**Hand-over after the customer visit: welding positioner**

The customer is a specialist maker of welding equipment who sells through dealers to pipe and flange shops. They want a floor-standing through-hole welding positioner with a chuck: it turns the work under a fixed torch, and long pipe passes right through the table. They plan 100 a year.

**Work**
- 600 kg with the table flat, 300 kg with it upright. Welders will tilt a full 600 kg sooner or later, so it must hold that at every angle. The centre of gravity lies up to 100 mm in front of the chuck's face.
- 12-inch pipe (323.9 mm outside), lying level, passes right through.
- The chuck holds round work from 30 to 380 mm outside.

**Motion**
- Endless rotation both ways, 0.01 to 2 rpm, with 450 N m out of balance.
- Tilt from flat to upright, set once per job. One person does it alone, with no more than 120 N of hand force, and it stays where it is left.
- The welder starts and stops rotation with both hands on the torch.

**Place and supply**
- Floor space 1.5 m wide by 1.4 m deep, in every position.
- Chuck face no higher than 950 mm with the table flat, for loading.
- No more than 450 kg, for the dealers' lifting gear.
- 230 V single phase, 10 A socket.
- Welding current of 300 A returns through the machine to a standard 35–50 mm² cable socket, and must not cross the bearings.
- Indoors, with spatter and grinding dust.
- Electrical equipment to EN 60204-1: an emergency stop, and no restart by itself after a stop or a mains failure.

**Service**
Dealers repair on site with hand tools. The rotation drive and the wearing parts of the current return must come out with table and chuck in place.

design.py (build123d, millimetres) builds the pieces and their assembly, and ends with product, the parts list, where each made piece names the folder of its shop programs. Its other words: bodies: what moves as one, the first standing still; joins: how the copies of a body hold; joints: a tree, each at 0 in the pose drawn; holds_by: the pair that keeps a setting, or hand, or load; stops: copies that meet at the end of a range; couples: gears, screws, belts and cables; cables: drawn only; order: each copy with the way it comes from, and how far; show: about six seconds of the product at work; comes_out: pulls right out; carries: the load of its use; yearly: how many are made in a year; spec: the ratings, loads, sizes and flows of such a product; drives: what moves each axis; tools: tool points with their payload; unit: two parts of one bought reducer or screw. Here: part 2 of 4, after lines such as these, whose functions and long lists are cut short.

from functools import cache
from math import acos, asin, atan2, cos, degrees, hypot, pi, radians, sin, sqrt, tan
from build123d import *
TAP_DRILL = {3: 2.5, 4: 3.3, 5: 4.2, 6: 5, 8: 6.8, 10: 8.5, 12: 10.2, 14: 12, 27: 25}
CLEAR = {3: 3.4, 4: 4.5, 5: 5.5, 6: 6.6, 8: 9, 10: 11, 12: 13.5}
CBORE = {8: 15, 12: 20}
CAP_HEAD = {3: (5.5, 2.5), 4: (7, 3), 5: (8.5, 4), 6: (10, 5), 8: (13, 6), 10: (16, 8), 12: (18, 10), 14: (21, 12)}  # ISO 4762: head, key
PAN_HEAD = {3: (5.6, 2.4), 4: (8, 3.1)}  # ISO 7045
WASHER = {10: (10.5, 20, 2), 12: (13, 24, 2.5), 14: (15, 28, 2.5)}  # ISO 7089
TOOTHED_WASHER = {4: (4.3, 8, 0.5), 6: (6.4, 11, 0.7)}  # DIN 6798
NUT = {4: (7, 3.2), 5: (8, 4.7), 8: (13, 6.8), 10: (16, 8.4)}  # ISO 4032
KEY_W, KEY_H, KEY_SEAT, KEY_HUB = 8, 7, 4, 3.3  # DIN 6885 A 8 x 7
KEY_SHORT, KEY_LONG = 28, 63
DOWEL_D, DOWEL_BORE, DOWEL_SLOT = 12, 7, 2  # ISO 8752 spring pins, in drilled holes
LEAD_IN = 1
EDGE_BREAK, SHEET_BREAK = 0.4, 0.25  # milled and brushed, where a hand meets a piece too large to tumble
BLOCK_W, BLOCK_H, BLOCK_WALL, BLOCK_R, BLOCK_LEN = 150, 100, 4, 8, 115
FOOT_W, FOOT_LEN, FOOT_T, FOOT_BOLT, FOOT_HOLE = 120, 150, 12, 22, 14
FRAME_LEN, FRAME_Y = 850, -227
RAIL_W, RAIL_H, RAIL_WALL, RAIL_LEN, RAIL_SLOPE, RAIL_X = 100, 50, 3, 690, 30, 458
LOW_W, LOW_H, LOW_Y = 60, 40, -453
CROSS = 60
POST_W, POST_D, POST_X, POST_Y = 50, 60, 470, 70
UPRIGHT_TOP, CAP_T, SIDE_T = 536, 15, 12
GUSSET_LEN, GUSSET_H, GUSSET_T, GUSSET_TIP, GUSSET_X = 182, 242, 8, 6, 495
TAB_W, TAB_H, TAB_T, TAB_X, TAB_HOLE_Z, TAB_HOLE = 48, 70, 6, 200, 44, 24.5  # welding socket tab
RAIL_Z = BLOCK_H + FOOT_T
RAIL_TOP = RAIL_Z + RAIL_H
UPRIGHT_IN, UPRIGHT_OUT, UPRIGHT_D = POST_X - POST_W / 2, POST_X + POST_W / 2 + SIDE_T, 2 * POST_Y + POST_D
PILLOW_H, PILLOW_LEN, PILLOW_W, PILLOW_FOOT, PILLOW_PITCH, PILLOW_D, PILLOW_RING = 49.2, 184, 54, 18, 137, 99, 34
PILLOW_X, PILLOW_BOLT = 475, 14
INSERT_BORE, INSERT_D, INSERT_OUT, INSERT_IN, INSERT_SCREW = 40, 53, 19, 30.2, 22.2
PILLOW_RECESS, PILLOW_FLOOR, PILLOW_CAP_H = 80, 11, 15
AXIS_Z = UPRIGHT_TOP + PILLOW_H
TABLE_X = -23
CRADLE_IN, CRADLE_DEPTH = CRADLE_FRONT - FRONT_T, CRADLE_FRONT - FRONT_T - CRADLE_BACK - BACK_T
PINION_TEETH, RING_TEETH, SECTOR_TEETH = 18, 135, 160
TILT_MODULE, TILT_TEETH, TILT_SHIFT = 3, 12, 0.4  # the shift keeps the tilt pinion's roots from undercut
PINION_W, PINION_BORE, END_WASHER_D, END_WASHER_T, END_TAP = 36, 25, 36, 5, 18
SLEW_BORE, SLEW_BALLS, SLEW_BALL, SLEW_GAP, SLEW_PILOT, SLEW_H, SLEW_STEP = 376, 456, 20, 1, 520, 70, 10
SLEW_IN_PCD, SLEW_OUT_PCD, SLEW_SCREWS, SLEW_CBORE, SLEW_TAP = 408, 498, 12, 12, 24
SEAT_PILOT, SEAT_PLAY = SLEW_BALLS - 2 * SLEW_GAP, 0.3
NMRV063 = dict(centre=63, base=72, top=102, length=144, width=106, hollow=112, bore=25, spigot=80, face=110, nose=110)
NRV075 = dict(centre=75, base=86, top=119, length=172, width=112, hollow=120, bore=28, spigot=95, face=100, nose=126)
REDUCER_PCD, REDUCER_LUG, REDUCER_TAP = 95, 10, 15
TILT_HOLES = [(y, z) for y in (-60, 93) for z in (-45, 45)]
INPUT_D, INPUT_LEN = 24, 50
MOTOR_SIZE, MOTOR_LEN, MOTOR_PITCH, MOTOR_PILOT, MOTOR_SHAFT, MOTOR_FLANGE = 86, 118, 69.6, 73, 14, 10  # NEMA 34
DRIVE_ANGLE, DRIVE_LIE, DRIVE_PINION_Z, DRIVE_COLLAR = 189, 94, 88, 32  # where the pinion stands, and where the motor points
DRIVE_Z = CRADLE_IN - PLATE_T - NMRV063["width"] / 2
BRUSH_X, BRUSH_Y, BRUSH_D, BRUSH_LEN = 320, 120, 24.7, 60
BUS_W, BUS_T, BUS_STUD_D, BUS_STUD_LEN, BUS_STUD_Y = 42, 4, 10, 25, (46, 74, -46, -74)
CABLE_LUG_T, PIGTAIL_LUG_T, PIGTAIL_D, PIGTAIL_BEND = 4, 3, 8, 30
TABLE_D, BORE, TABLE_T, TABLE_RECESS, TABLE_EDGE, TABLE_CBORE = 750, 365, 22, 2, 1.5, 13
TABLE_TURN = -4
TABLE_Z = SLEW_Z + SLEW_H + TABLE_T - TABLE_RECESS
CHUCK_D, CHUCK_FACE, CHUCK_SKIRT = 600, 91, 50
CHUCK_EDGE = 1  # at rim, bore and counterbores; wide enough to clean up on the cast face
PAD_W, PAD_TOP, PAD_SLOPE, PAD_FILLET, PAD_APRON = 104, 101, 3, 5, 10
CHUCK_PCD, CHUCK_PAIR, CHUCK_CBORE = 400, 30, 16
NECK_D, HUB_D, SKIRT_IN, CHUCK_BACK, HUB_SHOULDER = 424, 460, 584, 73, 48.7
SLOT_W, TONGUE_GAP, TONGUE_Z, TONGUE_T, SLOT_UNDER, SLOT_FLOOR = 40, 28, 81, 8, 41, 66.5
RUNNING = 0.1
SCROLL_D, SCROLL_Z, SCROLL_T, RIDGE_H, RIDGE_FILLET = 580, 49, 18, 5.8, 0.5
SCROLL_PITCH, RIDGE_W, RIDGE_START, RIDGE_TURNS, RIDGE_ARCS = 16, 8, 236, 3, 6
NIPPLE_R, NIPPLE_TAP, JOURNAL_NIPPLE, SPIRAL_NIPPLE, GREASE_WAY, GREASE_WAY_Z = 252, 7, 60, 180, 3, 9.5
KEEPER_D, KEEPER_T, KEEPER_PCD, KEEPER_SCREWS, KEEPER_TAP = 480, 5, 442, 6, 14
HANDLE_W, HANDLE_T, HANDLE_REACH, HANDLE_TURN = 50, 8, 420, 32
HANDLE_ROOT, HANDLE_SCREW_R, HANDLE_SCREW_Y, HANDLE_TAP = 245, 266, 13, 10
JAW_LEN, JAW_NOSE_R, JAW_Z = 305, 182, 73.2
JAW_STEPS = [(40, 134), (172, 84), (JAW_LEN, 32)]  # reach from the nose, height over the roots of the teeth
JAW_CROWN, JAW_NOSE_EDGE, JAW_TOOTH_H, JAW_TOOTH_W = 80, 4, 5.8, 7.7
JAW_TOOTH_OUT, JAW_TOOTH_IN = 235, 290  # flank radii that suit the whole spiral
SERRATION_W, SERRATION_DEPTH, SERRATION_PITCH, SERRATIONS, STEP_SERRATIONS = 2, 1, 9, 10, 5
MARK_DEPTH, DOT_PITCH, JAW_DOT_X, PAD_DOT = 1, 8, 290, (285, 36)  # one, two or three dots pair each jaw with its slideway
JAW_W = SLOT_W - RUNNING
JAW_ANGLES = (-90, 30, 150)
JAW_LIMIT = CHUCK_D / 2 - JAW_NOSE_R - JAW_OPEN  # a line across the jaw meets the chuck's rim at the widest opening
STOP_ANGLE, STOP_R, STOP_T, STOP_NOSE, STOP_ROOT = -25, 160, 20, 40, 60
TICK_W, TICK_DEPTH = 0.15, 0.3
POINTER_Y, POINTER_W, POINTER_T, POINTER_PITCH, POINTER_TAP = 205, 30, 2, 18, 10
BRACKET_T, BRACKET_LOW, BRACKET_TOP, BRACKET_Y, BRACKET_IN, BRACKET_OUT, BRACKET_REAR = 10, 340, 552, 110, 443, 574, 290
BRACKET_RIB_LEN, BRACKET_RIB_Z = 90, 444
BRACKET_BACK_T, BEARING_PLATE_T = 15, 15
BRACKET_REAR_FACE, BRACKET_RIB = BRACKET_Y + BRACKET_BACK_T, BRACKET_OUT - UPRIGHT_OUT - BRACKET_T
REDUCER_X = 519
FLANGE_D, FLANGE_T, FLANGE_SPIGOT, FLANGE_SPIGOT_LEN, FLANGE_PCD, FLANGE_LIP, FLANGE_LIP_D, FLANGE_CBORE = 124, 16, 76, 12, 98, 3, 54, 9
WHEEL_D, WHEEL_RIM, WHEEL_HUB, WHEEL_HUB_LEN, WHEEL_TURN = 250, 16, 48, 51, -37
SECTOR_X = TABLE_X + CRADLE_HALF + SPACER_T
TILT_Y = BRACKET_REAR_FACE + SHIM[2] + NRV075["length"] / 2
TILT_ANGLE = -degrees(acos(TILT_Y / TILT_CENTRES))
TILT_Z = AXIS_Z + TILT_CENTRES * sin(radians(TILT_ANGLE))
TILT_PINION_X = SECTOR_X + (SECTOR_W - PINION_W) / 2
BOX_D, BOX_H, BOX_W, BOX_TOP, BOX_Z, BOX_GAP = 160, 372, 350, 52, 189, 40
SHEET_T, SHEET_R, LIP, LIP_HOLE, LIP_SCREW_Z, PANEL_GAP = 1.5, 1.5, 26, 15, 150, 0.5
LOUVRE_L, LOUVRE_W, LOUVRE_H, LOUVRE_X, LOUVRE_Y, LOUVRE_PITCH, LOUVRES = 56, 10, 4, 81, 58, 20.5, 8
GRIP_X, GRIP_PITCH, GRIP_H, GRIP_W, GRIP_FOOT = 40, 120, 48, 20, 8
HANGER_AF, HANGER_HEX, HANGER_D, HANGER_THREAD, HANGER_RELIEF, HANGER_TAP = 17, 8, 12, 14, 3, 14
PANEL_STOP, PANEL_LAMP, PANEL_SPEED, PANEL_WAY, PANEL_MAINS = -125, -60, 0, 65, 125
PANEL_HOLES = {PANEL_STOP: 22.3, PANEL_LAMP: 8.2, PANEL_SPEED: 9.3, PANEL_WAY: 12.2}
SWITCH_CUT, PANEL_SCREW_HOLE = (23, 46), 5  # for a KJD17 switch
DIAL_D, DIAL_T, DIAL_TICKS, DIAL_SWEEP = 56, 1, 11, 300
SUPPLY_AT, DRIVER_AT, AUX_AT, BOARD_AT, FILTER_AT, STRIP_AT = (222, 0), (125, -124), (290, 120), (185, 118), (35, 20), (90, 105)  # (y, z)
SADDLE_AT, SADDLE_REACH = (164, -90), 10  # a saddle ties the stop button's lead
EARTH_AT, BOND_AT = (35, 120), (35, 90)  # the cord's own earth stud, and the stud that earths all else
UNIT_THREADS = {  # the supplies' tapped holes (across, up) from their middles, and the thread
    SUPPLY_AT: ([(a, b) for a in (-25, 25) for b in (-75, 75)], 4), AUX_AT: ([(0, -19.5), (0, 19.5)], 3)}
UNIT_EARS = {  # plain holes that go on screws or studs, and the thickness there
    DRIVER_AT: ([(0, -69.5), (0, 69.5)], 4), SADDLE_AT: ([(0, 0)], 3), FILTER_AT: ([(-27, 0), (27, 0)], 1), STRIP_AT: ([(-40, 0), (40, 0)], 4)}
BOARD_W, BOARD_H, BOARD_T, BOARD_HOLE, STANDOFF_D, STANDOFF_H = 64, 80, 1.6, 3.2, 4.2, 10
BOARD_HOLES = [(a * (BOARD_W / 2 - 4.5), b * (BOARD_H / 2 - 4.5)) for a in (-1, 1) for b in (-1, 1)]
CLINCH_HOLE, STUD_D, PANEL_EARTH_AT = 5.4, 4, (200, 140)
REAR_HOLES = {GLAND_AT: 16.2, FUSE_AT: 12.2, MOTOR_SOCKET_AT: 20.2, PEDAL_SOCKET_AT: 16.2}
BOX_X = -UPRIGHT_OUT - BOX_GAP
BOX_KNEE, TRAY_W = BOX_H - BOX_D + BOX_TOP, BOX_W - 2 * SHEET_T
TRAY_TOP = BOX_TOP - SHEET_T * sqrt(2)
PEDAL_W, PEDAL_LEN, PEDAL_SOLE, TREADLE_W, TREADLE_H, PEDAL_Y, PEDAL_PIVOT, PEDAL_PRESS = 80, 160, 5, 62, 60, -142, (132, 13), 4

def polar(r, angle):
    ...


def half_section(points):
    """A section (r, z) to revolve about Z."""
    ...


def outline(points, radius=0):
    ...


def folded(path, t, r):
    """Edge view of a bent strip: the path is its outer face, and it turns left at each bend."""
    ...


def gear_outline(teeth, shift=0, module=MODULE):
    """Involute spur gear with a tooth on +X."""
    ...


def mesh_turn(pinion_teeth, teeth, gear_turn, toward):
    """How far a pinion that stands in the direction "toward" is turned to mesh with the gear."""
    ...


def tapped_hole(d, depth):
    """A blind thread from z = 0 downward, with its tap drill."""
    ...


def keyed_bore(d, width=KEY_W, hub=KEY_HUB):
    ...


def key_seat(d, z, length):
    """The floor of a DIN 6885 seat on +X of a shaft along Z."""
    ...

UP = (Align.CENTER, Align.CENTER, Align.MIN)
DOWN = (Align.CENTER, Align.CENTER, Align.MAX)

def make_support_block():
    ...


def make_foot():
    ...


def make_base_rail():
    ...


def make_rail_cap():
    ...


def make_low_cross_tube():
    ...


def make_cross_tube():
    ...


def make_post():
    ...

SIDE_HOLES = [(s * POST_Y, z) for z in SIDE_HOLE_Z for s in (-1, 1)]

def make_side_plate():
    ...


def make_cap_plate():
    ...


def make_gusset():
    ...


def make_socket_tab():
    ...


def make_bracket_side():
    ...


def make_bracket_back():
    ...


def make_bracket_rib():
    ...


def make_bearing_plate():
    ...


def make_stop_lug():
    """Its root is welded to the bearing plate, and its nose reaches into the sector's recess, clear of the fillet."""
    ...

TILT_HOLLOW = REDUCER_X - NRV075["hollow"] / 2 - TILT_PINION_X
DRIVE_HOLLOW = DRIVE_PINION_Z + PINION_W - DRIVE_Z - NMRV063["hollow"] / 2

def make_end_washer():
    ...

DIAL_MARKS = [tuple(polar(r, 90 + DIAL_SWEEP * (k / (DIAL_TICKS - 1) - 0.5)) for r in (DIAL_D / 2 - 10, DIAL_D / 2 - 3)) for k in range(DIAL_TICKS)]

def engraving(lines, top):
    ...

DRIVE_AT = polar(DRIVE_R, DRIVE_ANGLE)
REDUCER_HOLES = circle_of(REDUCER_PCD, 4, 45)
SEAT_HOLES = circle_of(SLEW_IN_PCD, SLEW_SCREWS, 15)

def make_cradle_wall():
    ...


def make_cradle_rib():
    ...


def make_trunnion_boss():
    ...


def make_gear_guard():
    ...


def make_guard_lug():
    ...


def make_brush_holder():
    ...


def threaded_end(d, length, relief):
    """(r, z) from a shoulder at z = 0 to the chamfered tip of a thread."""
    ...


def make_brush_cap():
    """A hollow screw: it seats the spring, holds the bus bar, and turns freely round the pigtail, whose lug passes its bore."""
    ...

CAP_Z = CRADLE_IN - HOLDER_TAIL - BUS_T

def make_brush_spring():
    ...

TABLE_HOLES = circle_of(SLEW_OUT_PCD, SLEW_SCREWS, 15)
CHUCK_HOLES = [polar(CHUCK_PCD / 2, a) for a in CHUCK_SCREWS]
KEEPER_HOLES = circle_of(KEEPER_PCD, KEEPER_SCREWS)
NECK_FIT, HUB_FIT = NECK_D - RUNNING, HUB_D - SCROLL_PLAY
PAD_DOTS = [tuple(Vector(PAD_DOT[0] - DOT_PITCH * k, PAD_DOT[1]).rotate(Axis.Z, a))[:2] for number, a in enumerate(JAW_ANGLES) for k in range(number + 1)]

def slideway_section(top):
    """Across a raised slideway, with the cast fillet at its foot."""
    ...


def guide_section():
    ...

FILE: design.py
def make_chuck_body():
    c, e, neck, hub, rim = LEAD_IN / 2, EDGE_BREAK, NECK_FIT / 2, HUB_FIT / 2, CHUCK_D / 2
    with BuildPart() as body:
        Cylinder(rim, CHUCK_FACE, align=UP)
        Hole(BORE / 2)
        chamfer(body.edges().group_by(Axis.Z)[-1], CHUCK_EDGE)
        for angle in JAW_ANGLES:
            extrude(slideway_section(PAD_TOP).rotate(Axis.Z, angle), rim + 5)
        revolve(half_section([(rim - LEAD_IN, CHUCK_SKIRT), (rim, CHUCK_SKIRT + LEAD_IN), (rim, PAD_TOP - e), (rim - 2 * e, PAD_TOP + e),
                              (BORE / 2 + 2 * e, PAD_TOP + e), (BORE / 2, PAD_TOP - e), (BORE / 2, 0), (neck, 0), (neck, HUB_SHOULDER),
                              (hub - c, HUB_SHOULDER), (hub, HUB_SHOULDER + c), (hub, CHUCK_BACK), (SKIRT_IN / 2, CHUCK_BACK),
                              (SKIRT_IN / 2, CHUCK_SKIRT + e), (SKIRT_IN / 2 + e, CHUCK_SKIRT)]), Axis.Z, mode=Mode.INTERSECT)
        revolve(half_section([(BORE / 2, 0), (neck, 0), (neck, c - TABLE_RECESS), (neck - c, -TABLE_RECESS), (BORE / 2, -TABLE_RECESS)]), Axis.Z)
        for angle in JAW_ANGLES:
            extrude(guide_section().rotate(Axis.Z, angle), rim + 5, mode=Mode.SUBTRACT)
        with Locations(*[(x, y, CHUCK_FACE) for x, y in CHUCK_HOLES]):
            CounterBoreHole(CLEAR[12] / 2, CBORE[12] / 2, CHUCK_CBORE)
            Cone(CBORE[12] / 2 - CHUCK_EDGE, CBORE[12] / 2 + CHUCK_EDGE, 2 * CHUCK_EDGE, align=DOWN, mode=Mode.SUBTRACT)
        with Locations(*[Plane((x, y, HUB_SHOULDER), z_dir=(0, 0, -1)) for x, y in KEEPER_HOLES]):
            add(tapped_hole(6, KEEPER_TAP), mode=Mode.SUBTRACT)
        with Locations(*[(x, y, PAD_TOP) for x, y in PAD_DOTS]):
            Cone(0, MARK_DEPTH, MARK_DEPTH, align=DOWN, mode=Mode.SUBTRACT)
    return body.part


def spiral_centre(k):
    """The spiral is a row of arcs about the corners of a small hexagon."""
    return Vector(polar(SCROLL_PITCH / RIDGE_ARCS, 360 / RIDGE_ARCS * (k + 2)))


def spiral_point(k, along, grow=0):
    """A point of arc k, "along" from 0 to 1."""
    return spiral_centre(k) + polar(RIDGE_START + SCROLL_PITCH / RIDGE_ARCS * (k + 0.5) + grow, 360 / RIDGE_ARCS * (k + along))


HANDLE_HOLES = [(HANDLE_SCREW_R, s * HANDLE_SCREW_Y) for s in (-1, 1)]
SCROLL_HOLES = [tuple(Vector(p).rotate(Axis.Z, 120 * k))[:2] for k in range(3) for p in HANDLE_HOLES]
NIPPLE_SEATS = [Plane((*polar(NIPPLE_R, a), 0), x_dir=(*polar(1, a), 0), z_dir=(0, 0, -1)).location for a in (JOURNAL_NIPPLE, SPIRAL_NIPPLE)]


def make_scroll():
    last, half = RIDGE_ARCS * RIDGE_TURNS - 1, RIDGE_W / 2
    with BuildPart() as scroll:
        Cylinder(SCROLL_D / 2, SCROLL_T, align=UP)
        Hole(HUB_D / 2)
        with BuildSketch(Plane.XY.offset(SCROLL_T)):
            with BuildLine():
                for k in range(last + 1):
                    for grow in (-half, half):
                        ThreePointArc(*(spiral_point(k, along, grow) for along in (0, 0.5, 1)))
                ThreePointArc(spiral_point(0, 0, -half), spiral_point(0, 0) - (0, half), spiral_point(0, 0, half))
                ThreePointArc(spiral_point(last, 1, -half), spiral_point(last, 1) + (0, half), spiral_point(last, 1, half))
            make_face()
        extrude(amount=RIDGE_H, dir=(0, 0, 1))
        fillet([e for e in scroll.edges().filter_by_position(Axis.Z, SCROLL_T - 0.1, SCROLL_T + 0.1) if not e.is_closed], RIDGE_FILLET)
        with Locations(*[Plane((x, y, 0), z_dir=(0, 0, -1)) for x, y in SCROLL_HOLES]):
            add(tapped_hole(8, HANDLE_TAP), mode=Mode.SUBTRACT)
        with Locations(*NIPPLE_SEATS):
            add(tapped_hole(6, NIPPLE_TAP), mode=Mode.SUBTRACT)
        with Locations(NIPPLE_SEATS[1]):  # grease to the spiral's groove
            Hole(TAP_DRILL[6] / 2, SCROLL_T + 1)
        with Locations(Plane((*polar(NIPPLE_R, JOURNAL_NIPPLE), GREASE_WAY_Z), z_dir=(*polar(1, JOURNAL_NIPPLE), 0))):  # grease to the journal
            Cylinder(GREASE_WAY / 2, NIPPLE_R - HUB_D / 2 + 1, align=DOWN, mode=Mode.SUBTRACT)
    return scroll.part


def make_retaining_ring():
    with BuildPart() as ring:
        Cylinder(KEEPER_D / 2, KEEPER_T, align=UP)
        Hole(NECK_D / 2 + 0.25)
        with Locations(*KEEPER_HOLES):
            Hole(CLEAR[6] / 2)
    return ring.part


def make_chuck_handle():
    with BuildPart() as handle:
        with BuildSketch():
            with Locations((HANDLE_ROOT, 0)):
                Rectangle(HANDLE_REACH - HANDLE_W / 2 - HANDLE_ROOT, HANDLE_W, align=(Align.MIN, Align.CENTER))
            with Locations((HANDLE_REACH - HANDLE_W / 2, 0)):
                Circle(HANDLE_W / 2)
            with Locations(*HANDLE_HOLES):
                Circle(CLEAR[8] / 2, mode=Mode.SUBTRACT)
        extrude(amount=HANDLE_T)
    return handle.part


JAW_SKEW = SCROLL_PITCH / (2 * pi)
JAW_GROOVE = (TONGUE_Z - JAW_Z - RUNNING / 2, TONGUE_T + RUNNING, TONGUE_GAP / 2 - 0.3)  # lower edge, width, half the web


def serrations(height, count):
    return [height - SERRATION_PITCH * (k + 1) for k in range(count)]


def jaw_dots(number):
    return [(JAW_DOT_X, DOT_PITCH * (k - number / 2)) for k in range(number + 1)]


def jaw_teeth(number):
    """The middles of the teeth, from the nose: each jaw is a third of a pitch on from the last."""
    first = (RIDGE_START + SCROLL_PITCH * ((120 * number - HANDLE_TURN) / 360 + 0.5) - JAW_NOSE_R) % SCROLL_PITCH
    return [x for k in range(JAW_LEN // SCROLL_PITCH + 1) if 2 * JAW_TOOTH_W < (x := first + SCROLL_PITCH * k) < JAW_LEN - JAW_TOOTH_W]


def jaw(number):
    lower, width, web = JAW_GROOVE
    with BuildPart() as part:
        for reach, height in JAW_STEPS:
            with BuildSketch() as plan:
                Rectangle(reach, JAW_W, align=(Align.MIN, Align.CENTER))
                chamfer(plan.vertices().group_by(Axis.X)[0], JAW_NOSE_EDGE)
                if reach < JAW_LEN:
                    with BuildLine(mode=Mode.PRIVATE) as crown:
                        arc = CenterArc((reach - JAW_CROWN, 0), JAW_CROWN, -20, 40)
                        Polyline(arc @ 0, (reach + 1, (arc @ 0).Y), (reach + 1, (arc @ 1).Y), arc @ 1)
                    make_face(crown.edges(), mode=Mode.SUBTRACT)
            extrude(amount=height)
        with BuildSketch() as tooth:
            with Locations((JAW_TOOTH_W / 2 - JAW_TOOTH_OUT, JAW_SKEW)):
                Circle(JAW_TOOTH_OUT)
            Rectangle(SCROLL_PITCH, JAW_W, mode=Mode.INTERSECT)
            with Locations((-JAW_TOOTH_W / 2 - JAW_TOOTH_IN, JAW_SKEW)):
                Circle(JAW_TOOTH_IN, mode=Mode.SUBTRACT)
        one = extrude(amount=JAW_TOOTH_H, dir=(0, 0, -1), mode=Mode.PRIVATE)
        with Locations(*[(x, 0) for x in jaw_teeth(number)]):
            add(one)
        with Locations(*[(JAW_LEN / 2, s * (web + JAW_W / 2), lower) for s in (-1, 1)]):
            Box(JAW_LEN, JAW_W, width, align=UP, mode=Mode.SUBTRACT)
        with Locations(*[(0, 0, z) for z in serrations(JAW_STEPS[0][1], SERRATIONS)]):
            Box(2 * SERRATION_DEPTH, JAW_W, SERRATION_W, align=UP, mode=Mode.SUBTRACT)
        for reach, height in JAW_STEPS[:-1]:
            with BuildSketch(*[Plane.XY.offset(z) for z in serrations(height, STEP_SERRATIONS)]):
                with Locations((reach, 0)):
                    Rectangle(JAW_W / 2, JAW_W + 2)
                with Locations((reach - JAW_CROWN, 0)):
                    Circle(JAW_CROWN - SERRATION_DEPTH, mode=Mode.SUBTRACT)
            extrude(amount=SERRATION_W, mode=Mode.SUBTRACT)
        with Locations(Pos(JAW_LIMIT, 0, JAW_STEPS[1][1]) * Rot(0, 45, 0)):
            Box(MARK_DEPTH * sqrt(2), JAW_W + 2, MARK_DEPTH * sqrt(2), mode=Mode.SUBTRACT)
        with Locations(*[(x, y, JAW_STEPS[2][1]) for x, y in jaw_dots(number)]):
            Cone(0, MARK_DEPTH, MARK_DEPTH, align=DOWN, mode=Mode.SUBTRACT)
    return part.part


def make_first_jaw():
    return jaw(0)


def make_second_jaw():
    return jaw(1)


def make_third_jaw():
    return jaw(2)


# ================================================================ control box
TRAY_PATH = [(TRAY_TOP + LIP / sqrt(2), BOX_H - LIP / sqrt(2)), (TRAY_TOP, BOX_H), (0, BOX_H), (0, 0), (BOX_D - SHEET_T, 0), (BOX_D - SHEET_T, LIP)]
PANEL_PATH = [(BOX_D, SHEET_T), (BOX_D, BOX_KNEE), (BOX_TOP + PANEL_GAP, BOX_H - PANEL_GAP)]
SLOPE = Plane(((BOX_D + BOX_TOP) / 2, (BOX_KNEE + BOX_H) / 2, 0), x_dir=(0, 0, -1), z_dir=(1, 1, 0))
LIP_SPOTS = [Plane(at + (z,), x_dir=(0, 0, 1), z_dir=way).location for at, way in (
    ((BOX_D - SHEET_T, LIP_HOLE), (1, 0, 0)), ((TRAY_TOP + LIP_HOLE / sqrt(2), BOX_H - LIP_HOLE / sqrt(2)), (1, 1, 0))) for z in (-LIP_SCREW_Z, LIP_SCREW_Z)]
PANEL_EARTH = Plane((BOX_D - SHEET_T, *PANEL_EARTH_AT), x_dir=(0, 0, -1), z_dir=(-1, 0, 0)).location
HANGER_SPOTS = [(z - BOX_Z, y) for y, z in SIDE_HOLES]


def on_slope(z, out=0):
    return SLOPE.location * Pos(-z, 0, out)


def on_back(at, across=0, up=0, out=0):
    """A place on the inner face of the box's back, with Z into the box and Y upward."""
    return Plane((SHEET_T + out, at[0] + up, at[1] - across), x_dir=(0, 0, -1), z_dir=(1, 0, 0)).location


EAR_SCREWS, EAR_STUDS = ({on_back(at, *p): UNIT_EARS[at][1] for at in units for p in UNIT_EARS[at][0]} for units in ((DRIVER_AT, SADDLE_AT), (FILTER_AT, STRIP_AT)))
# Holes as (places, diameter)
TRAY_HOLES = [
    *(([on_back(at, *p) for p in holes], CLEAR[d]) for at, (holes, d) in UNIT_THREADS.items()), ([*EAR_SCREWS], CLEAR[4]), ([*EAR_STUDS, on_back(EARTH_AT), on_back(BOND_AT)], STUD_D),
    ([on_back(at) for at in HANGER_SPOTS], CLEAR[6]), ([on_back(BOARD_AT, *p) for p in BOARD_HOLES], STANDOFF_D), (LIP_SPOTS, CLINCH_HOLE),
    ([Plane((GRIP_X, BOX_H, s * GRIP_PITCH / 2), z_dir=(0, 1, 0)).location for s in (-1, 1)], CLEAR[5])]
LID_HOLES = [(LIP_SPOTS, PANEL_SCREW_HOLE), ([PANEL_EARTH], STUD_D), *(([on_slope(z)], d) for z, d in PANEL_HOLES.items())]


def make_box_tray():
    with BuildPart() as tray:
        extrude(folded(TRAY_PATH, SHEET_T, SHEET_R), TRAY_W / 2, both=True)
        for spots, d in TRAY_HOLES:
            with Locations(*spots):
                Hole(d / 2, 2 * SHEET_T)
    return tray.part


def make_box_panel():
    with BuildPart() as panel:
        extrude(folded(PANEL_PATH, SHEET_T, SHEET_R), TRAY_W / 2 - PANEL_GAP, both=True)
        ends = [face for face in panel.faces() if abs(face.area - SHEET_T * (TRAY_W - 2 * PANEL_GAP)) < 1]
        chamfer((panel.faces().filter_by(Plane.XY) + ends).edges(), SHEET_BREAK)
        for spots, d in LID_HOLES:
            with Locations(*spots):
                Hole(d / 2, 2 * SHEET_T)
        with Locations(on_slope(PANEL_MAINS)):
            Box(*SWITCH_CUT, 4 * SHEET_T, mode=Mode.SUBTRACT)
    return panel.part


@cache
def louvre_hood(lip):
    """The lip is the edge break along its mouth."""
    with BuildPart() as hood:
        with BuildSketch(Plane.YZ):
            Polygon((-LOUVRE_W / 2, 0), (LOUVRE_W / 2, 0), (-LOUVRE_W / 2, LOUVRE_H), align=None)
        extrude(amount=LOUVRE_L / 2, both=True)
        with BuildSketch(Plane.XZ):
            Trapezoid(LOUVRE_L, LOUVRE_H, 45, align=(Align.CENTER, Align.MIN))
        extrude(amount=LOUVRE_W, both=True, mode=Mode.INTERSECT)
        if lip:
            chamfer(hood.edges().group_by(Axis.Y)[0].sort_by(Axis.Z)[1:], lip)
    return hood.part


SIDE_CORNERS = [(0, 0), (BOX_D, 0), (BOX_D, BOX_KNEE), (BOX_TOP, BOX_H), (0, BOX_H)]


def box_side(hand, holes):
    """Drawn from outside, with the inner face at z = 0."""
    with BuildPart() as side:
        with BuildSketch() as shape:
            add(outline([(hand * x, y) for x, y in SIDE_CORNERS]))
            fillet([v for v in shape.vertices() if v.X == 0 or v.Y == 0], SHEET_R + SHEET_T)
        extrude(amount=SHEET_T)
        chamfer(side.edges().filter_by(Plane.XY), SHEET_BREAK)
        for z, lip, mode in ((SHEET_T, SHEET_BREAK, Mode.ADD), (0, 0, Mode.SUBTRACT)):
            with Locations(*[(hand * LOUVRE_X, LOUVRE_Y + k * LOUVRE_PITCH, z) for k in range(LOUVRES)]):
                add(louvre_hood(lip), mode=mode)
        for at, d in holes.items():
            with Locations(at):
                Hole(d / 2)
    return side.part


def make_box_near_side():
    return box_side(-1, {})


def make_box_far_side():
    return box_side(1, REAR_HOLES)


def make_box_hanger():
    with BuildPart() as hanger:
        with BuildSketch():
            RegularPolygon(HANGER_AF / 2, 6, major_radius=False)
        extrude(amount=HANGER_HEX)
        Cylinder(HANGER_D / 2, BOX_GAP, align=UP)
        revolve(half_section([(0, 0), *((r, -z) for r, z in threaded_end(12, HANGER_THREAD, HANGER_RELIEF))]), Axis.Z)
        with Locations((0, 0, BOX_GAP)):
            add(tapped_hole(6, HANGER_TAP), mode=Mode.SUBTRACT)
    return hanger.part


def make_speed_dial():
    with BuildPart() as dial:
        Cylinder(DIAL_D / 2, DIAL_T, align=UP)
        Hole(PANEL_HOLES[PANEL_SPEED] / 2)
        extrude(engraving(DIAL_MARKS, DIAL_T), -TICK_DEPTH, mode=Mode.SUBTRACT)
    return dial.part


def make_pulse_board():
    with BuildPart() as board:
        with BuildSketch():
            Rectangle(BOARD_W, BOARD_H)
            with Locations(*BOARD_HOLES):
                Circle(BOARD_HOLE / 2, mode=Mode.SUBTRACT)
        extrude(amount=BOARD_T)
    return board.part


# ================================================================ standard parts
def shank(d, length):
    c = min(0.6, 0.12 * d)
    return [(0, -length), (d / 2 - c, -length), (d / 2, c - length), (d / 2, 0)]


def hexagon(across, z=0):
    with BuildSketch(Plane.XY.offset(z)) as shape:
        RegularPolygon(across / 2, 6, major_radius=False)
    return shape.sketch


@cache
def make_cap_screw(d, length):
    head, key = CAP_HEAD[d]
    with BuildPart() as screw:
        revolve(half_section([*shank(d, length), (head / 2, 0), (head / 2, 0.9 * d), (head / 2 - 0.09 * d, d), (0, d)]), Axis.Z)
        extrude(hexagon(key, d), -0.55 * d, mode=Mode.SUBTRACT)
    return screw.part


@cache
def make_pan_screw(d, length):
    head, high = PAN_HEAD[d]
    with BuildPart() as screw:
        revolve(half_section([*shank(d, length), (head / 2, 0), (head / 2, 0.45 * high), (0.3 * head, high), (0, high)]), Axis.Z)
        with Locations(Pos(0, 0, high), Pos(0, 0, high) * Rot(0, 0, 90)):
            Box(head / 2, d / 5, high, mode=Mode.SUBTRACT)
    return screw.part


@cache
def make_hex_bolt(d, length):
    with BuildPart() as bolt:
        revolve(half_section([*shank(d, length), (0, 0)]), Axis.Z)
        extrude(hexagon(NUT[d][0]), 0.66 * d)
    return bolt.part


@cache
def make_nut(d, across=None, high=None):
    with BuildPart() as nut:
        extrude(hexagon(across or NUT[d][0]), high or NUT[d][1])
        Hole(d / 2)
    return nut.part


@cache
def make_washer(bore, outside, thick):
    with BuildPart() as washer:
        Cylinder(outside / 2, thick, align=UP)
        Hole(bore / 2)
    return washer.part


def make_set_screw():
    with BuildPart() as screw:
        revolve(half_section([*shank(8, 8), (0, 0)]), Axis.Z)
        extrude(hexagon(4), -3, mode=Mode.SUBTRACT)
    return screw.part


@cache
def make_dowel(length):
    with BuildPart() as dowel:
        Cylinder(DOWEL_D / 2, length, align=UP)
        chamfer(dowel.edges().filter_by(GeomType.CIRCLE), LEAD_IN)
        Hole(DOWEL_BORE / 2)
        Box(DOWEL_D, DOWEL_SLOT, length, align=(Align.MIN, Align.CENTER, Align.MIN), mode=Mode.SUBTRACT)
    return dowel.part


def make_grease_nipple():
    """DIN 71412 C, with its head toward +X."""
    with BuildPart() as nipple:
        revolve(half_section([*shank(6, 5), (0, 0)]), Axis.Z)
        extrude(hexagon(9), 12)
        with Locations(Plane((0, 0, 8), z_dir=(1, 0, 0))):
            add(make_turned((0, 0), (2.4, 0), (2.4, 9), (3.25, 10.5), (3.25, 11.5), (2, 14), (0, 14)))
    return nipple.part


@cache
def make_key(length):
    with BuildPart() as key:
        extrude(key_seat(2 * KEY_SEAT, 0, length), KEY_H)
    return key.part


def make_clinch_nut():
    with BuildPart() as nut:
        revolve(half_section([(2, -0.9), (CLINCH_HOLE / 2, -0.9), (CLINCH_HOLE / 2, 0), (3.95, 0), (3.95, 2), (2, 2)]), Axis.Z)
    return nut.part


@cache
def make_turned(*profile):
    """A round standard part, from its half section."""
    with BuildPart() as part:
        revolve(half_section(profile), Axis.Z)
    return part.part

# ================================================================ bought units
def make_pillow_block():
    r, foot = PILLOW_D / 2, PILLOW_FOOT - PILLOW_H
    with BuildPart() as housing:
        with BuildSketch():
            Circle(r)
            Polygon((-r - 5, foot), (r + 5, foot), polar(r, 8), polar(r, 172), align=None)
        extrude(amount=PILLOW_RING / 2, both=True)
        fillet([e for e in housing.edges().filter_by(Plane.XY) if e.center().Y > foot + 1], 3)
        with BuildSketch(Plane.XZ.offset(-foot)):
            RectangleRounded(PILLOW_LEN, PILLOW_W, 4)
            with Locations((-PILLOW_PITCH / 2, 0), (PILLOW_PITCH / 2, 0)):
                SlotOverall(20, 17, mode=Mode.SUBTRACT)
        extrude(amount=PILLOW_FOOT)
        revolve(half_section([(0, -30), (PILLOW_RECESS / 2, -30), (PILLOW_RECESS / 2, -PILLOW_FLOOR), (33, -PILLOW_FLOOR), (33, -9), (INSERT_D / 2 + 0.05, -9), (INSERT_D / 2 + 0.05, -5.05), (34, -5.05),
                              (34, 5.05), (INSERT_D / 2 + 0.05, 5.05), (INSERT_D / 2 + 0.05, 9), (33, 9), (33, PILLOW_FLOOR), (PILLOW_RECESS / 2, PILLOW_FLOOR), (PILLOW_RECESS / 2, 30), (0, 30)]), Axis.Z, mode=Mode.SUBTRACT)
        with Locations(Plane((*polar(r - 1, 140), 0), z_dir=(*polar(1, 140), 0))):  # grease nipple
            Cylinder(4, 5, align=UP)
            Cylinder(2.5, 11, align=UP)
    return housing.part


def make_pillow_cap():
    """A cup, pressed to the floor of the housing's recess."""
    rim, top = PILLOW_RECESS / 2 + 0.04, PILLOW_CAP_H
    return make_turned((rim - 2, 0), (rim - 0.5, 0), (rim, 0.5), (rim, top - 3), (rim - 3, top), (0, top), (0, top - 2), (rim - 4, top - 2), (rim - 2, top - 4))


INSERT_SCREWS = [Plane((*polar(INSERT_BORE / 2 + 8 - 0.01, a), INSERT_SCREW), z_dir=(*polar(1, a), 0)).location for a in (30, 150)]


def make_pillow_insert():
    r, bore = INSERT_D / 2, INSERT_BORE / 2
    with BuildPart() as ring:
        revolve(half_section([(bore, -INSERT_OUT), (r, -INSERT_OUT), (r, -5), (33.95, -5), (33.95, 5), (r, 5), (r, INSERT_IN), (bore, INSERT_IN)]), Axis.Z)
        with Locations(*INSERT_SCREWS):
            Hole(8 / 2, 12)
    return ring.part


def make_slewing_inner_ring():
    r, bore, high = (SEAT_PILOT - SEAT_PLAY) / 2, SLEW_BORE / 2, SLEW_H - SLEW_STEP
    with BuildPart() as ring:
        revolve(half_section([(bore + 1, 0), (r - 0.5, 0), (r, 0.5), (r, high), (bore + 1, high), (bore, high - 1), (bore, 1)]), Axis.Z)
        with Locations((0, 0, SLEW_H / 2)):
            Torus(SLEW_BALLS / 2, SLEW_BALL / 2)
        with Locations(*[(x, y, high) for x, y in SEAT_HOLES]):
            CounterBoreHole(CLEAR[12] / 2, CBORE[12] / 2, SLEW_CBORE)
    return ring.part


def make_slewing_gear_ring():
    with BuildPart() as ring:
        with BuildSketch(Plane.XY.offset(SLEW_STEP)):
            add(gear_outline(RING_TEETH))
        extrude(amount=SLEW_H - 2 * SLEW_STEP)
        with Locations((0, 0, SLEW_H - SLEW_STEP)):
            Cylinder(SLEW_PILOT / 2 - 0.025, SLEW_STEP, align=UP)
        Hole(SLEW_BALLS / 2 + SLEW_GAP)
        with Locations((0, 0, SLEW_H / 2)):
            Torus(SLEW_BALLS / 2, SLEW_BALL / 2 + 0.04, mode=Mode.SUBTRACT)
        with Locations(*[(x, y, SLEW_H) for x, y in TABLE_HOLES]):
            Hole(12 / 2, SLEW_TAP)
    return ring.part


# Worm reducers: the output along Z, the worm along X on the +Y side, its input toward +X
WORM_R, WORM_JOURNAL, WHEEL_HALF = 15, 10, 14
MOTOR_HOLES = [(a * MOTOR_PITCH / 2, b * MOTOR_PITCH / 2) for a in (-1, 1) for b in (-1, 1)]


def along_worm(size, x):
    return Plane((x, size["centre"], 0), x_dir=(0, 1, 0), z_dir=(1, 0, 0))


def reducer_case(size, holes):
    half, core, wheel = size["length"] / 2, size["width"] - 48, size["centre"] - WORM_R
    with BuildPart() as case:
        Cylinder(size["base"] - 6, core)
        Cylinder(size["face"] / 2, size["width"])
        Cylinder(size["spigot"] / 2 - 0.02, size["hollow"])
        with Locations(along_worm(size, -half)):
            Cylinder(core / 2 + 2, size["length"], align=UP)
            Cylinder(0.3 * size["width"], half + size["nose"], align=UP)
        with Locations((0, -size["base"])):
            Box(size["length"], REDUCER_LUG, core, align=(Align.CENTER, Align.MIN, Align.CENTER))
        with Locations(*[(0, size["centre"], z * core / 5) for z in range(-2, 3)]):  # cooling ribs
            Box(size["length"], size["top"] - size["centre"] - 2, 4, align=(Align.CENTER, Align.MIN, Align.CENTER))
        for x in (-half, half - REDUCER_LUG):
            with BuildSketch(Plane.YZ.offset(x)):
                with Locations((-size["base"], 0)):
                    RectangleRounded(size["base"] + size["top"], size["width"] - 3, 6, align=(Align.MIN, Align.CENTER))
                with Locations(*holes):
                    Circle(11.5 / 2, mode=Mode.SUBTRACT)
            extrude(amount=REDUCER_LUG)
        Cylinder(wheel + 0.5, 2 * WHEEL_HALF + 0.1, mode=Mode.SUBTRACT)
        Hole(size["bore"] / 2 + 8.03)
        with Locations(along_worm(size, 0)):
            Cylinder(WORM_R + 1, 70.1, mode=Mode.SUBTRACT)
        with Locations(along_worm(size, -half + 8)):
            Cylinder(WORM_JOURNAL + 3.03, 2 * size["length"], align=UP, mode=Mode.SUBTRACT)
    return case.part


def reducer_wheel(size):
    with BuildPart() as wheel:
        Cylinder(size["centre"] - WORM_R - 0.2, 2 * WHEEL_HALF)
        Cylinder(size["bore"] / 2 + 8, size["hollow"])
        extrude(keyed_bore(size["bore"]), size["hollow"], both=True, mode=Mode.SUBTRACT)
    return wheel.part


def reducer_worm(size, end):
    """Along Z, from the worm's middle."""
    with BuildPart() as worm:
        Cylinder(WORM_R, 70)
        with Locations((0, 0, 9 - size["length"] / 2)):
            Cylinder(WORM_JOURNAL + 3, end - 9 + size["length"] / 2, align=UP)
    return worm.part


def make_drive_reducer():
    with BuildPart() as case:
        add(reducer_case(NMRV063, [(y, z) for y in (-50, 80) for z in (-42.5, 42.5)]))
        with BuildSketch(along_worm(NMRV063, NMRV063["nose"])):  # NEMA 34 flange
            RectangleRounded(MOTOR_SIZE, MOTOR_SIZE, 6)
            Circle(WORM_JOURNAL + 3.03, mode=Mode.SUBTRACT)
            with Locations(*MOTOR_HOLES):
                Circle(5 / 2, mode=Mode.SUBTRACT)
        extrude(amount=-14)
        with Locations(along_worm(NMRV063, NMRV063["nose"])):
            Hole(MOTOR_PILOT / 2, 3)
        with Locations(*[(x, y, -NMRV063["width"] / 2) for x, y in REDUCER_HOLES]):
            Hole(8 / 2, REDUCER_TAP)
    return case.part


def make_drive_wheel():
    return reducer_wheel(NMRV063)


def make_drive_worm():
    end = NMRV063["nose"] - 4
    with BuildPart() as worm:
        add(reducer_worm(NMRV063, end))
        extrude(Pos(0, 0, end) * keyed_bore(MOTOR_SHAFT, 5, 2.3), -33, mode=Mode.SUBTRACT)
    return worm.part


def make_tilt_reducer():
    return reducer_case(NRV075, TILT_HOLES)


def make_tilt_wheel():
    return reducer_wheel(NRV075)


INPUT_END = NRV075["nose"] + INPUT_LEN


def make_tilt_worm():
    with BuildPart() as worm:
        add(reducer_worm(NRV075, NRV075["nose"] + 1))
        Cylinder(INPUT_D / 2, INPUT_END, align=UP)
        extrude(key_seat(INPUT_D, INPUT_END - INPUT_LEN / 2, KEY_SHORT), KEY_H, mode=Mode.SUBTRACT)
        with Locations((0, 0, INPUT_END)):
            Hole(8 / 2, END_TAP)
    return worm.part


MOTOR_GLAND = (MOTOR_SIZE / 2 + 8, 0, MOTOR_LEN - 16)


def make_stepper_motor():
    with BuildPart() as motor:
        with BuildSketch():
            RectangleRounded(MOTOR_SIZE, MOTOR_SIZE, 6)
            with Locations(*MOTOR_HOLES):
                Circle(6.5 / 2, mode=Mode.SUBTRACT)
        extrude(amount=MOTOR_FLANGE)
        with BuildSketch():
            Rectangle(MOTOR_SIZE, MOTOR_SIZE)
            with Locations(*[(1.1 * x, 1.1 * y) for x, y in MOTOR_HOLES]):
                RectangleRounded(19, 19, 5, mode=Mode.SUBTRACT)
        extrude(amount=MOTOR_LEN)
        Cylinder(MOTOR_PILOT / 2 - 0.02, 2, align=DOWN)
        with Locations(Plane(MOTOR_GLAND, z_dir=(1, 0, 0))):
            Cylinder(7, 10, align=DOWN)
        with Locations((0, 0, 18)):
            Cylinder(26.2, MOTOR_LEN - 48, align=UP, mode=Mode.SUBTRACT)
        Hole(MOTOR_SHAFT / 2 + 0.03, MOTOR_LEN - 14)
    return motor.part


def make_stepper_rotor():
    with BuildPart() as rotor:
        with Locations((0, 0, 18.05)):
            Cylinder(26, MOTOR_LEN - 48.1, align=UP)
        with Locations((0, 0, -35)):
            Cylinder(MOTOR_SHAFT / 2, MOTOR_LEN + 20, align=UP)
            Box(MOTOR_SHAFT / 2 + 2, 5, 25, align=(Align.MIN, Align.CENTER, Align.MIN))
    return rotor.part


def make_handwheel():
    rim, hub = (WHEEL_D - WHEEL_RIM) / 2, WHEEL_HUB_LEN - 1
    with BuildPart() as wheel:
        Cylinder(WHEEL_HUB / 2, hub, align=UP)
        with Locations((0, 0, hub + 2)):
            Torus(rim, WHEEL_RIM / 2)
        for turn in (0, 120, 240):
            with BuildSketch(Plane((0, 0, hub - 22), x_dir=(0, 1, 0), z_dir=(1, 0, 0)).rotated((0, 0, turn))):
                Ellipse(14, 6)
            with BuildSketch(Plane((*polar(rim, turn), hub + 2), x_dir=(*polar(1, turn + 90), 0), z_dir=(*polar(1, turn), 0))):
                Ellipse(10, 4.5)
            loft()
        with Locations((rim - 18, 0, hub - 8)):  # crank handle
            add(make_turned((0, 0), (11, 0), (11, 14), (6, 16), (7, 30), (11, 62), (10, 78), (5, 84), (0, 84)))
        extrude(keyed_bore(INPUT_D), hub, mode=Mode.SUBTRACT)
    return wheel.part


def make_cable_lug(hole, palm, barrel, length, thick):
    """Its barrel points to -Y."""
    with BuildPart() as lug:
        with BuildSketch():
            Circle(palm / 2)
            Rectangle(barrel * 0.8, palm, align=(Align.CENTER, Align.MAX))
            Circle(hole / 2, mode=Mode.SUBTRACT)
        extrude(amount=thick)
        with Locations(Plane.XZ.offset(0.8 * palm)):
            with Locations((0, barrel / 2)):
                Cylinder(barrel / 2, length - 0.8 * palm, align=UP)
    return lug.part


WELD_LUG, PIGTAIL_LUG = (10.5, 24, 15, 48, CABLE_LUG_T), (10.5, 17, 10, 38, PIGTAIL_LUG_T)
EARTH_LUG, FRAME_LUG = (4.3, 9, 4, 16, 0.8), (6.4, 12, 4, 20, 0.8)


def make_power_supply():
    with BuildPart() as supply:
        Box(115, 215, 50, align=UP)
        with Locations((0, -107.5, 28)):
            Box(115, 40, 30, align=UP, mode=Mode.SUBTRACT)
        with Locations((0, 55, 50)):  # fan grille
            Hole(28, 2)
        with Locations(*UNIT_THREADS[SUPPLY_AT][0]):
            Hole(4 / 2, 8)
    return supply.part


def eared_unit(at, ears, body, aside=0):
    holes, thick = UNIT_EARS[at]
    with BuildPart() as unit:
        Box(*ears, thick, align=UP)
        with Locations(*holes):
            Hole(CLEAR[4] / 2)
        with Locations((aside, 0)):
            Box(*body, align=UP)
    return unit.part


def make_stepper_driver():
    with BuildPart() as driver:
        add(eared_unit(DRIVER_AT, (52, 151), (34, 124, 97), 8))
        with Locations(*[(-26, y) for y in range(-56, 57, 14)]):  # fins
            Box(20, 3, 90, align=(Align.MIN, Align.CENTER, Align.MIN))
        with Locations((8, -30, 97), (8, 32, 97)):  # plug-in terminals
            Box(14, 44, 10, align=UP)
    return driver.part


def make_aux_supply():
    with BuildPart() as supply:
        Box(51, 62.5, 28, align=UP)
        with Locations(*UNIT_THREADS[AUX_AT][0]):
            Hole(3 / 2, 7)
    return supply.part


def make_mains_filter():
    return eared_unit(FILTER_AT, (64, 14), (42, 35, 29))


def make_terminal_strip():
    return eared_unit(STRIP_AT, (90, 22), (68, 22, 16))


def make_cable_saddle():
    thick = UNIT_EARS[SADDLE_AT][1]
    with BuildPart() as saddle:
        with Locations((-4, 0)):
            Box(18, 10, thick, align=UP)
        Hole(CLEAR[4] / 2)
        with Locations((-SADDLE_REACH, 0, thick)):  # bridge for the tie
            Box(6, 10, 4, align=UP)
            Box(6, 5, 2, align=UP, mode=Mode.SUBTRACT)
    return saddle.part


def make_stop_block():
    with BuildPart() as block:
        Box(30, 40, 46, align=DOWN)
        Hole(22 / 2, 16)
    return block.part


SWITCH_DEPTH = 40


def make_mains_switch():
    across, along = (size - 0.4 for size in SWITCH_CUT)
    with BuildPart() as switch:
        Box(across, along, SWITCH_DEPTH, align=DOWN)
        with BuildSketch():
            RectangleRounded(across + 6, along + 10, 3)
        extrude(amount=3)
        with BuildSketch():  # on and off buttons
            with Locations((0, -along / 4), (0, along / 4)):
                RectangleRounded(18, 18, 2)
        extrude(amount=8)
        for s in (-1, 1):  # spring catches
            extrude(Plane.YZ * outline([(s * along / 2, -SHEET_T), (s * (along / 2 + 0.8), -SHEET_T), (s * along / 2, -8)]), 4, both=True)
            with Locations((0, s * (along / 2 - 2), -SHEET_T + 1)):
                Box(10, 1.6, 14, align=DOWN, mode=Mode.SUBTRACT)
    return switch.part


def make_gland():
    with BuildPart() as gland:
        revolve(half_section([(0, -8), (8, -8), (8, 0), (7.6, 0), (7.6, 5.5), (10.6, 5.5), (10.6, 19), (7.6, 25), (0, 25)]), Axis.Z)
        extrude(hexagon(19), 3.5)
        Hole(7.2 / 2)
    return gland.part


def panel_part(d, length, flange, *beyond):
    """A round panel part: thread d toward -Z, its flange on z = 0, and its outline beyond the flange."""
    return make_turned((0, -length), (d / 2, -length), (d / 2, 0), (flange / 2, 0), (flange / 2, 2), *beyond)


def panel_socket(d):
    return panel_part(d, 12, d + 3, (d / 2, 2), (d / 2, 8), (0, 8))


def socket_plug(d):
    return make_turned((d / 2, 2.5), (d / 2 + 1.5, 2.5), (d / 2 + 1.5, 14), (d / 2 - 1, 14), (d / 2 - 1, 32), (5, 40), (0, 40), (0, 8), (d / 2, 8))


def make_box_handle():
    half = GRIP_PITCH / 2
    with BuildPart() as handle:
        with BuildSketch(Plane.XZ) as side:
            Polygon((-half - 13, 0), (-half + 15, 0), (-half + 22, GRIP_H - 14), (half - 22, GRIP_H - 14), (half - 15, 0), (half + 13, 0), (half + 2, GRIP_H), (-half - 2, GRIP_H), align=None)
            fillet([v for v in side.vertices() if v.Y > 1], 12)
        extrude(amount=GRIP_W / 2, both=True)
        fillet([e for e in handle.edges().filter_by(Plane.XZ) if e.center().Z > 1], 3)
        with Locations((-half, 0, GRIP_H), (half, 0, GRIP_H)):
            CounterBoreHole(CLEAR[5] / 2, 5, GRIP_H - GRIP_FOOT)
    return handle.part


PEDAL_GLAND = (0, -4, 13)
PEDAL_HINGE = Plane((0, *PEDAL_PIVOT), z_dir=(1, 0, 0))
TREADLE_TOE = (8, PEDAL_PIVOT[1] + ((PEDAL_PIVOT[0] - 8) * sin(radians(PEDAL_PRESS)) + PEDAL_SOLE - PEDAL_PIVOT[1]) / cos(radians(PEDAL_PRESS)))


def make_pedal_base():
    with BuildPart() as base:
        with BuildSketch():
            RectangleRounded(PEDAL_W, PEDAL_LEN, 10, align=(Align.CENTER, Align.MIN))
            with Locations((-PEDAL_W / 2 + 8, 7), (PEDAL_W / 2 - 8, 7)):
                Circle(2, mode=Mode.SUBTRACT)
            with Locations((0, PEDAL_LEN + 3)):  # ear at the heel
                SlotOverall(20, 14, rotation=90)
            with Locations((0, PEDAL_LEN + 6)):
                Circle(2, mode=Mode.SUBTRACT)
        extrude(amount=PEDAL_SOLE)
        with Locations((0, 16, 0)):
            Box(TREADLE_W - 6.4, PEDAL_PIVOT[0] - 9, 20, align=(Align.CENTER, Align.MIN, Align.MIN))
        with Locations(PEDAL_HINGE):
            Cylinder(2.5, TREADLE_W + 2)
        with Locations(Plane(PEDAL_GLAND, z_dir=(0, 1, 0))):
            Cylinder(9, 22, align=UP)
    return base.part


def make_pedal_treadle():
    toe, heel, crest = TREADLE_TOE[0], PEDAL_LEN - 4, (105, 43)
    fall = degrees(atan2(crest[1] - TREADLE_H, crest[0] - toe))
    with BuildPart() as treadle:
        extrude(Plane.YZ * outline([TREADLE_TOE, (PEDAL_PIVOT[0], PEDAL_SOLE + 1), (heel, PEDAL_SOLE + 1), (heel, 24), crest, (toe, TREADLE_H)]), TREADLE_W / 2, both=True)
        fillet([e for e in treadle.edges() if e.center().Z > 14 and (abs(e.center().X) > 1 or e.center().Z > 50)], 5)
        with Locations(Pos(0, toe, TREADLE_H) * Rot(fall, 0, 0)):  # diamond tread
            with Locations(*[(6 * i, 14 + 6 * j) for j in range(14) for i in range(-3, 4) if (i + j) % 2]):
                Box(6, 6, 2, rotation=(0, 0, 45))
        with Locations(Pos(0, *crest) * Rot(degrees(atan2(24 - crest[1], heel - crest[0])), 0, 0)):  # ribs on the heel
            with Locations(*[(0, y) for y in range(9, 50, 8)]):
                Box(TREADLE_W - 14, 4, 2)
        extrude(Plane.YZ * outline([(toe + 3, 0), (heel - 3, 0), (heel - 3, 21), (crest[0], crest[1] - 4), (toe + 3, TREADLE_H - 5)]), TREADLE_W / 2 - 3, both=True, mode=Mode.SUBTRACT)
        with Locations(PEDAL_HINGE):
            Hole(2.55)
        with BuildSketch(Plane.XZ):
            with Locations((0, PEDAL_GLAND[2])):
                SlotCenterToCenter(20, 20, rotation=90)
        extrude(amount=-toe - 4, mode=Mode.SUBTRACT)
    return treadle.part


def make_mains_plug():
    with BuildPart() as plug:
        revolve(half_section([(3.5, 0), (5, 0), (7, 18), (17, 28), (19, 44), (0, 44), (0, 34), (3.5, 34)]), Axis.Z)
        with PolarLocations(9, 3):
            with Locations((0, 0, 44)):
                Box(6.3, 1.5, 18, align=UP)
    return plug.part


# ================================================================ places
def place(origin, x, z):
    return Plane(origin, x_dir=x, z_dir=z).location


def sideways(x, y=0, z=AXIS_Z):
    """X to the rear, Y up, Z to the right."""
    return place((x, y, z), (0, 1, 0), (1, 0, 0))


def frontways(x, y, z):
    """X to the right, Y up, Z to the front."""
    return place((x, y, z), (1, 0, 0), (0, -1, 0))


FLIP = Rot(180, 0, 0)
SIDES = (-1, 1)
CORNERS = [(s, e) for e in SIDES for s in SIDES]
BOLTS = [Pos(s * RAIL_X, FRAME_Y + e * (FRAME_LEN / 2 - FOOT_BOLT), BLOCK_H) for s, e in CORNERS]
CRADLE = frontways(TABLE_X, 0, AXIS_Z)
TABLE = CRADLE * Pos(0, 0, TABLE_Z) * Rot(0, 0, TABLE_TURN)
SCROLL = TABLE * Pos(0, 0, SCROLL_Z) * Rot(0, 0, JAW_ANGLES[0] + HANDLE_TURN)
JAWS = [TABLE * Rot(0, 0, a) * Pos(JAW_NOSE_R, 0, JAW_Z) for a in JAW_ANGLES]
SECTOR = sideways(SECTOR_X)
OUTWARD = [place((0, 0, AXIS_Z), (0, s, 0), (s, 0, 0)) for s in SIDES]
INSERTS = [place((s * PILLOW_X, 0, AXIS_Z), (0, -s, 0), (-s, 0, 0)) for s in SIDES]
DRIVE = CRADLE * Pos(*DRIVE_AT, DRIVE_Z) * Rot(0, 0, DRIVE_LIE) * FLIP
DRIVE_PLATE = DRIVE * Pos(0, 0, DRIVE_Z - CRADLE_IN)
DRIVE_PINION = CRADLE * Pos(*DRIVE_AT, DRIVE_PINION_Z + PINION_W) * Rot(0, 0, mesh_turn(PINION_TEETH, RING_TEETH, TABLE_TURN, DRIVE_ANGLE)) * FLIP
MOTOR = DRIVE * along_worm(NMRV063, NMRV063["nose"]).location * Rot(0, 0, 90)
TILT = sideways(REDUCER_X, TILT_Y, TILT_Z)
TILT_PINION = sideways(TILT_PINION_X, TILT_Y, TILT_Z) * Rot(0, 0, mesh_turn(TILT_TEETH, SECTOR_TEETH, 0, TILT_ANGLE))
TILT_WORM = place((REDUCER_X, TILT_Y, TILT_Z + NRV075["centre"]), (cos(radians(WHEEL_TURN)), 0, sin(radians(WHEEL_TURN))), (0, 1, 0))
FLANGE = sideways(BRACKET_IN - FLANGE_T, TILT_Y, TILT_Z)
STOP = sideways(BRACKET_IN) * Rot(0, 0, STOP_ANGLE) * place((STOP_R, 0, 0), (0, 0, -1), (1, 0, 0))
TILT_FEET = [TILT * place((-NRV075["length"] / 2, y, z), (0, 1, 0), (1, 0, 0)) for y, z in TILT_HOLES]
POINTER = Pos(BRACKET_IN + BEARING_PLATE_T / 2, POINTER_Y, BRACKET_TOP)
TAB = place((TAB_X, UPRIGHT_D / 2, RAIL_TOP + CROSS / 2), (0, 0, -1), (1, 0, 0))
WELD_SOCKET = TAB * Pos(0, TAB_HOLE_Z) * FLIP
SOCKET_LUG = TAB * Pos(0, TAB_HOLE_Z, 20) * Rot(0, 0, -90)
BUS_STUDS = [CRADLE * place((BRUSH_X, y, CAP_Z), (0, 1, 0), (0, 0, -1)) for y in BUS_STUD_Y]  # the cable's, then the pigtails'
TERMINALS = [at * Pos(0, 0, t) for at, t in zip((*BUS_STUDS, SOCKET_LUG), (CABLE_LUG_T, PIGTAIL_LUG_T, PIGTAIL_LUG_T, PIGTAIL_LUG_T, CABLE_LUG_T))]
BOX = place((BOX_X, 0, BOX_Z), (-1, 0, 0), (0, 1, 0))
PANEL = {z: BOX * on_slope(z) for z in (*PANEL_HOLES, PANEL_MAINS)}
REAR = {at: BOX * Pos(*at, BOX_W / 2) for at in REAR_HOLES}
GRIP = BOX * place((GRIP_X, BOX_H, 0), (0, 0, 1), (0, 1, 0))
EARTH_STUDS = [BOX * on_back(EARTH_AT), BOX * on_back(BOND_AT), BOX * PANEL_EARTH]
EARTH_LUGS = EARTH, BOND, LID_EARTH = [at * Pos(0, 0, TOOTHED_WASHER[4][2]) for at in EARTH_STUDS]
FRAME_EARTH = BOX * on_back(HANGER_SPOTS[1])
HANGER_WASHERS = [BOX * on_back(at, out=FRAME_LUG[-1] if at == HANGER_SPOTS[1] else 0) for at in HANGER_SPOTS]
BEHIND = Pos(0, 0, -SHEET_T) * FLIP

PEDAL_FOOT, BOX_EDGE = -PILLOW_X - PILLOW_W / 2, Vector(BOX_X - SHEET_R - SHEET_T, BOX_Z + BOX_H - SHEET_R - SHEET_T)
PEDAL_ROLL = 30
for _ in range(5):
    PEDAL_CORNER = Vector(PEDAL_FOOT - PEDAL_SOLE * sin(radians(PEDAL_ROLL)), UPRIGHT_TOP)
    reach = BOX_EDGE - PEDAL_CORNER
    PEDAL_ROLL = degrees(atan2(reach.Y, -reach.X) + asin((SHEET_R + SHEET_T) / reach.length))
PEDAL = Pos(PEDAL_CORNER.X, PEDAL_Y, UPRIGHT_TOP) * Rot(0, PEDAL_ROLL, 0) * Pos(-PEDAL_W / 2, 0, 0)
PLUG = place((-484, -122, 543), (0, 1, 0), (0.1, 0, -1))


def key_on(shaft, d, z):
    return shaft * Pos(d / 2 - KEY_SEAT, 0, z)


END_WASHERS = [DRIVE_PINION * FLIP, DRIVE_PINION * Pos(0, 0, DRIVE_HOLLOW + NMRV063["hollow"]), TILT_PINION * Pos(0, 0, TILT_HOLLOW + NRV075["hollow"]),
               TILT_WORM * Pos(0, 0, NRV075["nose"] + WHEEL_HUB_LEN)]
PILLOW_BOLTS = [Pos(s * PILLOW_X, e * PILLOW_PITCH / 2, UPRIGHT_TOP + PILLOW_FOOT) for s, e in CORNERS]
UNIT_SCREWS = {d: [BOX * on_back(at, *p) * BEHIND for p in holes] for at, (holes, d) in UNIT_THREADS.items()}

if __name__ == "__main__":
    block, foot, rail, rail_cap, cross, post, side, cap, gusset = (
        make_support_block(), make_foot(), make_base_rail(), make_rail_cap(), make_cross_tube(), make_post(), make_side_plate(), make_cap_plate(), make_gusset())
    wall, rib, boss, guard, lug, end_washer, handle, hanger = (
        make_cradle_wall(), make_cradle_rib(), make_trunnion_boss(), make_gear_guard(), make_guard_lug(), make_end_washer(), make_chuck_handle(), make_box_hanger())
    stud = make_turned((0, 0), (2, 0), (2, 11.5), (1.55, 12), (0, 12))
    holder, brush_cap, spring, pillow, insert, set_screw, clinch, weld_lug = (
        make_brush_holder(), make_brush_cap(), make_brush_spring(), make_pillow_block(), make_pillow_insert(), make_set_screw(), make_clinch_nut(), make_cable_lug(*WELD_LUG))
    rail_tip = RAIL_LEN / 2 + RAIL_H / 2 * tan(radians(RAIL_SLOPE))
    assembly = Compound(children=[
        *[at * Pos(0, 0, -BLOCK_H / 2) * Rot(0, 0, 45 - 45 * s) * Rot(90, 0, 0) * block for at, (s, e) in zip(BOLTS, CORNERS)],  # Support block
        *[at * Pos(0, 0, -BLOCK_WALL) * FLIP * make_hex_bolt(8, 35) for at in BOLTS],  # Foot bolt
        *[at * Pos(0, 0, FOOT_T) * make_washer(9, 28, 3) for at in BOLTS],  # Foot washer
        *[at * Pos(0, 0, FOOT_T + 3) * make_nut(8) for at in BOLTS],  # Foot nut
        *[at * Rot(0, 0, 90 + 90 * e) * foot for at, (s, e) in zip(BOLTS, CORNERS)],  # Foot
        *[frontways(s * RAIL_X, FRAME_Y, RAIL_Z + RAIL_H / 2) * rail for s in SIDES],  # Base rail
        *[Pos(s * RAIL_X, FRAME_Y + e * rail_tip, RAIL_Z) * Rot(0, 0, 90 + 90 * e) * Rot(90 - RAIL_SLOPE, 0, 0) * rail_cap for s, e in CORNERS],  # Rail cap
        sideways(0, LOW_Y, RAIL_TOP - LOW_H / 2) * make_low_cross_tube(),  # Low cross tube-1
        *[sideways(0, e * POST_Y, RAIL_TOP + CROSS / 2) * cross for e in SIDES],  # Cross tube
        *[Pos(s * POST_X, e * POST_Y, RAIL_TOP) * Rot(0, 0, 90 - 90 * s) * post for s, e in CORNERS],  # Post
        *[out * Pos(0, RAIL_TOP - AXIS_Z, UPRIGHT_OUT - SIDE_T) * side for out in OUTWARD],  # Side plate
        *[Pos(s * POST_X, 0, UPRIGHT_TOP - CAP_T) * Rot(0, 0, 90 - 90 * s) * cap for s in SIDES],  # Cap plate
        *[sideways(s * GUSSET_X - GUSSET_T / 2, -UPRIGHT_D / 2, RAIL_TOP) * gusset for s in SIDES],  # Gusset
        TAB * make_socket_tab(),  # Socket tab-1

        *[out * Pos(0, 0, PILLOW_X) * pillow for out in OUTWARD],  # Pillow block
        sideways(PILLOW_X + PILLOW_FLOOR) * make_pillow_cap(),  # Pillow cap-1
        *[at * insert for at in INSERTS],  # Pillow insert
        *[at * spot * set_screw for at in INSERTS for spot in INSERT_SCREWS],  # Set screw
        *[at * make_washer(*WASHER[PILLOW_BOLT]) for at in PILLOW_BOLTS],  # Pillow washer
        *[at * Pos(0, 0, WASHER[PILLOW_BOLT][2]) * make_cap_screw(PILLOW_BOLT, 35) for at in PILLOW_BOLTS],  # Pillow screw

        sideways(UPRIGHT_OUT, 0, TILT_Z) * make_bracket_side(),  # Bracket side-1
        frontways(REDUCER_X, BRACKET_REAR_FACE, TILT_Z) * make_bracket_back(),  # Bracket back-1
        Pos(UPRIGHT_OUT + BRACKET_T, BRACKET_Y, BRACKET_RIB_Z) * make_bracket_rib(),  # Bracket rib-1
        sideways(BRACKET_IN, TILT_Y, TILT_Z) * make_bearing_plate(),  # Bearing plate-1
        STOP * make_stop_lug(),  # Stop lug-1
